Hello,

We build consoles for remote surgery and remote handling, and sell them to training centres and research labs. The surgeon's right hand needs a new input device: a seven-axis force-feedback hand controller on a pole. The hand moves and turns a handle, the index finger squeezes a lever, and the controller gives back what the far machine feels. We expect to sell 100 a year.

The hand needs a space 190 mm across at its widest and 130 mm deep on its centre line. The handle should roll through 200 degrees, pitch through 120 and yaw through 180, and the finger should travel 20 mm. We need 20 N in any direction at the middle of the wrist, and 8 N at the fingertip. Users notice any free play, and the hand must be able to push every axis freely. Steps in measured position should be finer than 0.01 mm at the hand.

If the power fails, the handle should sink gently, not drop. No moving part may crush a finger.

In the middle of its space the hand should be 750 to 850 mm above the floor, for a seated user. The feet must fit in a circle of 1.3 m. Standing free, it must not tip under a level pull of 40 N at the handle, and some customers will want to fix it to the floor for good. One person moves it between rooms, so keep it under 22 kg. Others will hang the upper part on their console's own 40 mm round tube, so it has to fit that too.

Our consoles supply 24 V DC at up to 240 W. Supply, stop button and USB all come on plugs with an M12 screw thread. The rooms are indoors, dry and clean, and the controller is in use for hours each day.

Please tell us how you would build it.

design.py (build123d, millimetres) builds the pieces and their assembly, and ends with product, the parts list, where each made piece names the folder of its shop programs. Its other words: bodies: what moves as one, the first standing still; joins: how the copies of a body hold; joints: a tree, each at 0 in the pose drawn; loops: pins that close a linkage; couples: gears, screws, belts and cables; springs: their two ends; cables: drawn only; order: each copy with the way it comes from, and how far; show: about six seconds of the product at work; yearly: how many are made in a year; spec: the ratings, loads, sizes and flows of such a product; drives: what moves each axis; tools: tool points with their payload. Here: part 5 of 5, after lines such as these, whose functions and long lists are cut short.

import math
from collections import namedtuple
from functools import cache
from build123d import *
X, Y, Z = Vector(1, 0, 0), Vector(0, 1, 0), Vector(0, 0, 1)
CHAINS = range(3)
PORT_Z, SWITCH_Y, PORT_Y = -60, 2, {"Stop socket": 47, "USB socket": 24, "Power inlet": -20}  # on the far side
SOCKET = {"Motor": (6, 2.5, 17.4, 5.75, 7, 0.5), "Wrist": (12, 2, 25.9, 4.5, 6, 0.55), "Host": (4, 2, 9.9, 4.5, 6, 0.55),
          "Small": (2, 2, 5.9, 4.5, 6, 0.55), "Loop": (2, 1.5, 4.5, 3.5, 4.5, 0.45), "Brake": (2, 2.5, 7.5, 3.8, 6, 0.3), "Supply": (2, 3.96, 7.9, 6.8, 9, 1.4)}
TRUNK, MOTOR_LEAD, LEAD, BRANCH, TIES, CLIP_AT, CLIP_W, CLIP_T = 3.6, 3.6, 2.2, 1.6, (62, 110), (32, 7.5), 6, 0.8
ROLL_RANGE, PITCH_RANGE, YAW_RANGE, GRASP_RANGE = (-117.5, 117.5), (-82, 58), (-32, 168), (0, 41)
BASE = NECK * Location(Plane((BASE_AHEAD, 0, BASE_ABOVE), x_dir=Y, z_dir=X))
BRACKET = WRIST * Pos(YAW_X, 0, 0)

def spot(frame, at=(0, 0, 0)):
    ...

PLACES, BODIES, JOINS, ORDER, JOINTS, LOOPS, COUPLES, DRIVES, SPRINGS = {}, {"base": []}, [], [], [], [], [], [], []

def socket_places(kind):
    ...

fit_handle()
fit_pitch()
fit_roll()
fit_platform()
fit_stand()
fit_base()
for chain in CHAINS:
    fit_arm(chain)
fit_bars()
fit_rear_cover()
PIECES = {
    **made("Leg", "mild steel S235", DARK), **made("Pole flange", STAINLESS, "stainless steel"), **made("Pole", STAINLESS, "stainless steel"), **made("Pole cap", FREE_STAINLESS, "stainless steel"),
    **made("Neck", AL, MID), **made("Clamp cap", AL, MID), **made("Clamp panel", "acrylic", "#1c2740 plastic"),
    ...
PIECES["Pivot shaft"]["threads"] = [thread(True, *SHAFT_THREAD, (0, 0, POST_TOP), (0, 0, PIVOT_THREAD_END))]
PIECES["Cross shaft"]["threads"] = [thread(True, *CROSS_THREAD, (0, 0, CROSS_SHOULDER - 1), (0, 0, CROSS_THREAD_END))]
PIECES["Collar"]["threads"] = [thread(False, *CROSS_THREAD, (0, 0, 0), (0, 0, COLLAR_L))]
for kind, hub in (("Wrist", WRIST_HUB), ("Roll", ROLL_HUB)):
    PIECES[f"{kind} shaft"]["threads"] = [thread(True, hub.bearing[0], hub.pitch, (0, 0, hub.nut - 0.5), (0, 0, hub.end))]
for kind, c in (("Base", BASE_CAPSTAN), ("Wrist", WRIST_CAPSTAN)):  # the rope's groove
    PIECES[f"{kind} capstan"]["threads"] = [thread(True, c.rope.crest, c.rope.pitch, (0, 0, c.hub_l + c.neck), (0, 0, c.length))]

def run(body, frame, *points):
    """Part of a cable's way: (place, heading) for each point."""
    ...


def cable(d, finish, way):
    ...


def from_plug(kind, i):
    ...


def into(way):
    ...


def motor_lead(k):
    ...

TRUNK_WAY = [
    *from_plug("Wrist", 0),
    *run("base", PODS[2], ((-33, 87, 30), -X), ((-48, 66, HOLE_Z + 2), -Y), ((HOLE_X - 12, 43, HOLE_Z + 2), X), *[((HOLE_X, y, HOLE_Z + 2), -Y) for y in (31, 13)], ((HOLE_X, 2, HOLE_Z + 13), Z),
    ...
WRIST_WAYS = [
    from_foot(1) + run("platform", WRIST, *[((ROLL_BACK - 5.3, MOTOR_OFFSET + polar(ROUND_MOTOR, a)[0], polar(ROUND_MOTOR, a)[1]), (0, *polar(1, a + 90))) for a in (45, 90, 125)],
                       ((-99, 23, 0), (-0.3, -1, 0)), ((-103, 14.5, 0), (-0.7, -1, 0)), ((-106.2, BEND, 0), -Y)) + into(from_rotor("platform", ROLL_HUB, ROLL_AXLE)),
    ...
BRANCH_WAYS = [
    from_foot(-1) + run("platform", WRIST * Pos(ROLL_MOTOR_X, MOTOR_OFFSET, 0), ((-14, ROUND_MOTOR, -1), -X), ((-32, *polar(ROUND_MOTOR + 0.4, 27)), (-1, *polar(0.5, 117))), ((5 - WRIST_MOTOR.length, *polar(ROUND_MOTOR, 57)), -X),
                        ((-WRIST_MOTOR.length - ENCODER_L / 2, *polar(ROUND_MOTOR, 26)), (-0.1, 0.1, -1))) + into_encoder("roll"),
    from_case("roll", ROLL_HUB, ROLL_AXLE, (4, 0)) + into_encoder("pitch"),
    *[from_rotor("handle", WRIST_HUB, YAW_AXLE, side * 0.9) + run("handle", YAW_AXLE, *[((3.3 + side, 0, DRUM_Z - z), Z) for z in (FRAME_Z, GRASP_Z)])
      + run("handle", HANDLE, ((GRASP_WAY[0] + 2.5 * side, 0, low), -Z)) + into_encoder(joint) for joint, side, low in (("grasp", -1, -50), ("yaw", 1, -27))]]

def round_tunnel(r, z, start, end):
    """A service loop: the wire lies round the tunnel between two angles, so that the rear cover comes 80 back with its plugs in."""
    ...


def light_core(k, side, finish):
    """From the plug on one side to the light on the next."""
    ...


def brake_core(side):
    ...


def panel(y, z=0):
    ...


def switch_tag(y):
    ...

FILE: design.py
def supply_pin(side):
    return into(run("base", socket_places("Supply")[0], ((2 * side, 0, SOCKET["Supply"][4] + 2), Z)))


# Rails. 24 V, 10 A: outside supply (class II, so nothing needs an earth), power inlet, power switch, supply plug (10 A, 1 mm2 wires), and diode D1, so that nothing flows back.
#   Up to the four fuses everything bears the supply's whole current, and each fuse blows on half of it or less.
#   24 V for the motors: through the soft-start switch Q3 and then relay K1 (16 A). Both need the stop button's loop (stop socket, loop plug of 1 A, 0.25 A fuse F4), and open when the controller's watchdog resets it.
#   Q3 closes after K1, so the contact makes no current; the controller reads the voltage behind each, and so finds one that fails to open.
#   Behind K1, F1 (5 A) feeds the arms' bridges and F2 (4 A) the wrist's. At rated torque and speed they take 4.8 and 3.2 A, and together 8.4 A holding their peak torque; the controller holds the sum to 9.5 A, and each one's mean over a second to three quarters of its fuse.
#   What the hand drives back goes into the brake resistor (brake plug, 3 A): comparator U21 and switch Q6 put it across the motors' rail above 26 V, where it takes 45 W; 20 N at full speed give 17 W.
#   5 V, 0.6 A: step-down converter U2 (0.5 A fuse F3), for the three light boards (small plugs, switch Q2) and the regulators. 3.3 V: U3 (0.2 A) for the controller U1 and the current amplifiers;
#   U22 for the arms' encoders and U23 for the wrist's (0.15 A each, short-proof, so that a broken lead leaves the controller running). These stay on when the relay drops.
# Arm motors 1 to 3: bridges U4 to U6 (2.9 A peak, plugs 3 A); one 3.6 mm lead each (motor cores AWG 24) from a motor plug, through the post, to the encoder's plug.
# Grasp, yaw, pitch and roll motors: bridges U7 to U10 (1.4 A peak); the trunk (eight motor cores AWG 28, four AWG 32 for the encoders) from the wrist plug through the far pod to the platform's socket.
#   Ten cores pass the roll slip ring (2 A a way). Eight pass the pitch and yaw rings and the stage plugs, where each motor core has two ways of 1 A.
# Each motor's current is read both ways in its own lead, by a shunt and one of the amplifiers U11 to U17.
# The encoders give angle and motor temperature over two RS-485 lines, U18 for the arms and U19 for the wrist; the controller turns down a motor that gets hot, in the grip from 43 C.
# Where the grip, the handle's head or the thimble is within 25 of the pitch motor's cover or the sector, the controller holds the torque that would close the gap to 16 N there.
# No holding brakes: at rest K1 loads the motors' rail with 4.7 ohm, so that stopped or unplugged every axis is damped through its bridge's diodes.
# The host's USB reaches U1 by the host plug. No fan. The supply and the stop button on its lead are sold apart.
CABLES = [
    *[motor_lead(k) for k in CHAINS],
    *[cable(d, "#b9bcbc rubber", way) for d, ways in ((TRUNK, [TRUNK_WAY]), (LEAD, WRIST_WAYS), (BRANCH, BRANCH_WAYS)) for way in ways],
    *[brake_core(side) for side in (-1, 1)],
    *[light_core(k, side, finish) for k in CHAINS for side, finish in ((1, "red rubber"), (-1, "black rubber"))],
    cable(2, "yellow rubber", from_plug("Loop", 0) + round_tunnel(29, -53, 150, 375) + run("base", BASE, ((23, 34, PORT_Z + 3), Y)) + into(panel(PORT_Y["Stop socket"]))),
    cable(2.6, "grey rubber", from_plug("Host", 0) + round_tunnel(32, -53, 165, 300) + run("base", BASE, ((19, -8, PORT_Z + 3), Y), ((19, 8, PORT_Z + 2), Y)) + into(panel(PORT_Y["USB socket"]))),
    cable(2, "red rubber", panel(PORT_Y["Power inlet"] + 1.5) + run("base", BASE, ((22.5, -8, PORT_Z), Y)) + into(switch_tag(-2.5))),
    cable(2, "red rubber", switch_tag(2.5) + run("base", BASE, ((22, 5, PORT_Z + 7), Z)) + round_tunnel(26, -35, 55, 315) + supply_pin(1)),
    cable(2, "black rubber", panel(PORT_Y["Power inlet"] - 2) + run("base", BASE, ((29, -21, PORT_Z + 8), Z)) + round_tunnel(26, -32.5, 5, 315) + supply_pin(-1)),
]

product = {
    "name": "Seven-axis force-feedback hand controller on a pole",
    "yearly": 100,
    "pieces": PIECES,
    "bodies": BODIES,
    "joins": JOINS,
    "joints": JOINTS,
    "loops": LOOPS,
    "couples": COUPLES,
    "drives": DRIVES,
    "tools": [{"on": "Handle frame-1", "at": spot(BRACKET), "payload_kg": 2}],  # 20 N at the hand
    "springs": SPRINGS,
    "cables": CABLES,
    "order": ORDER,
    "show": [{"move": {"arm 1": 25, "arm 2": 25, "arm 3": 25}, "seconds": 1},
             {"move": {"arm 1": -35, "arm 2": 10, "arm 3": 10, "pitch": -30}, "seconds": 1},
             {"move": {"arm 1": 0, "arm 2": -30, "arm 3": 25, "roll": 70, "pitch": 0, "grasp": GRASP_RANGE[1]}, "seconds": 1.2},
             {"move": {"arm 1": 25, "arm 2": 15, "arm 3": -30, "roll": -60, "yaw": 80, "pitch": 30}, "seconds": 1.4},
             {"move": {"grasp": 0}, "seconds": 0.5},
             {"move": {"arm 1": 0, "arm 2": 0, "arm 3": 0, "roll": 0, "pitch": 0, "yaw": 0}, "seconds": 1.2}],
    "spec": {"grams": 19300, "volts": 24, "watts": 240},
}
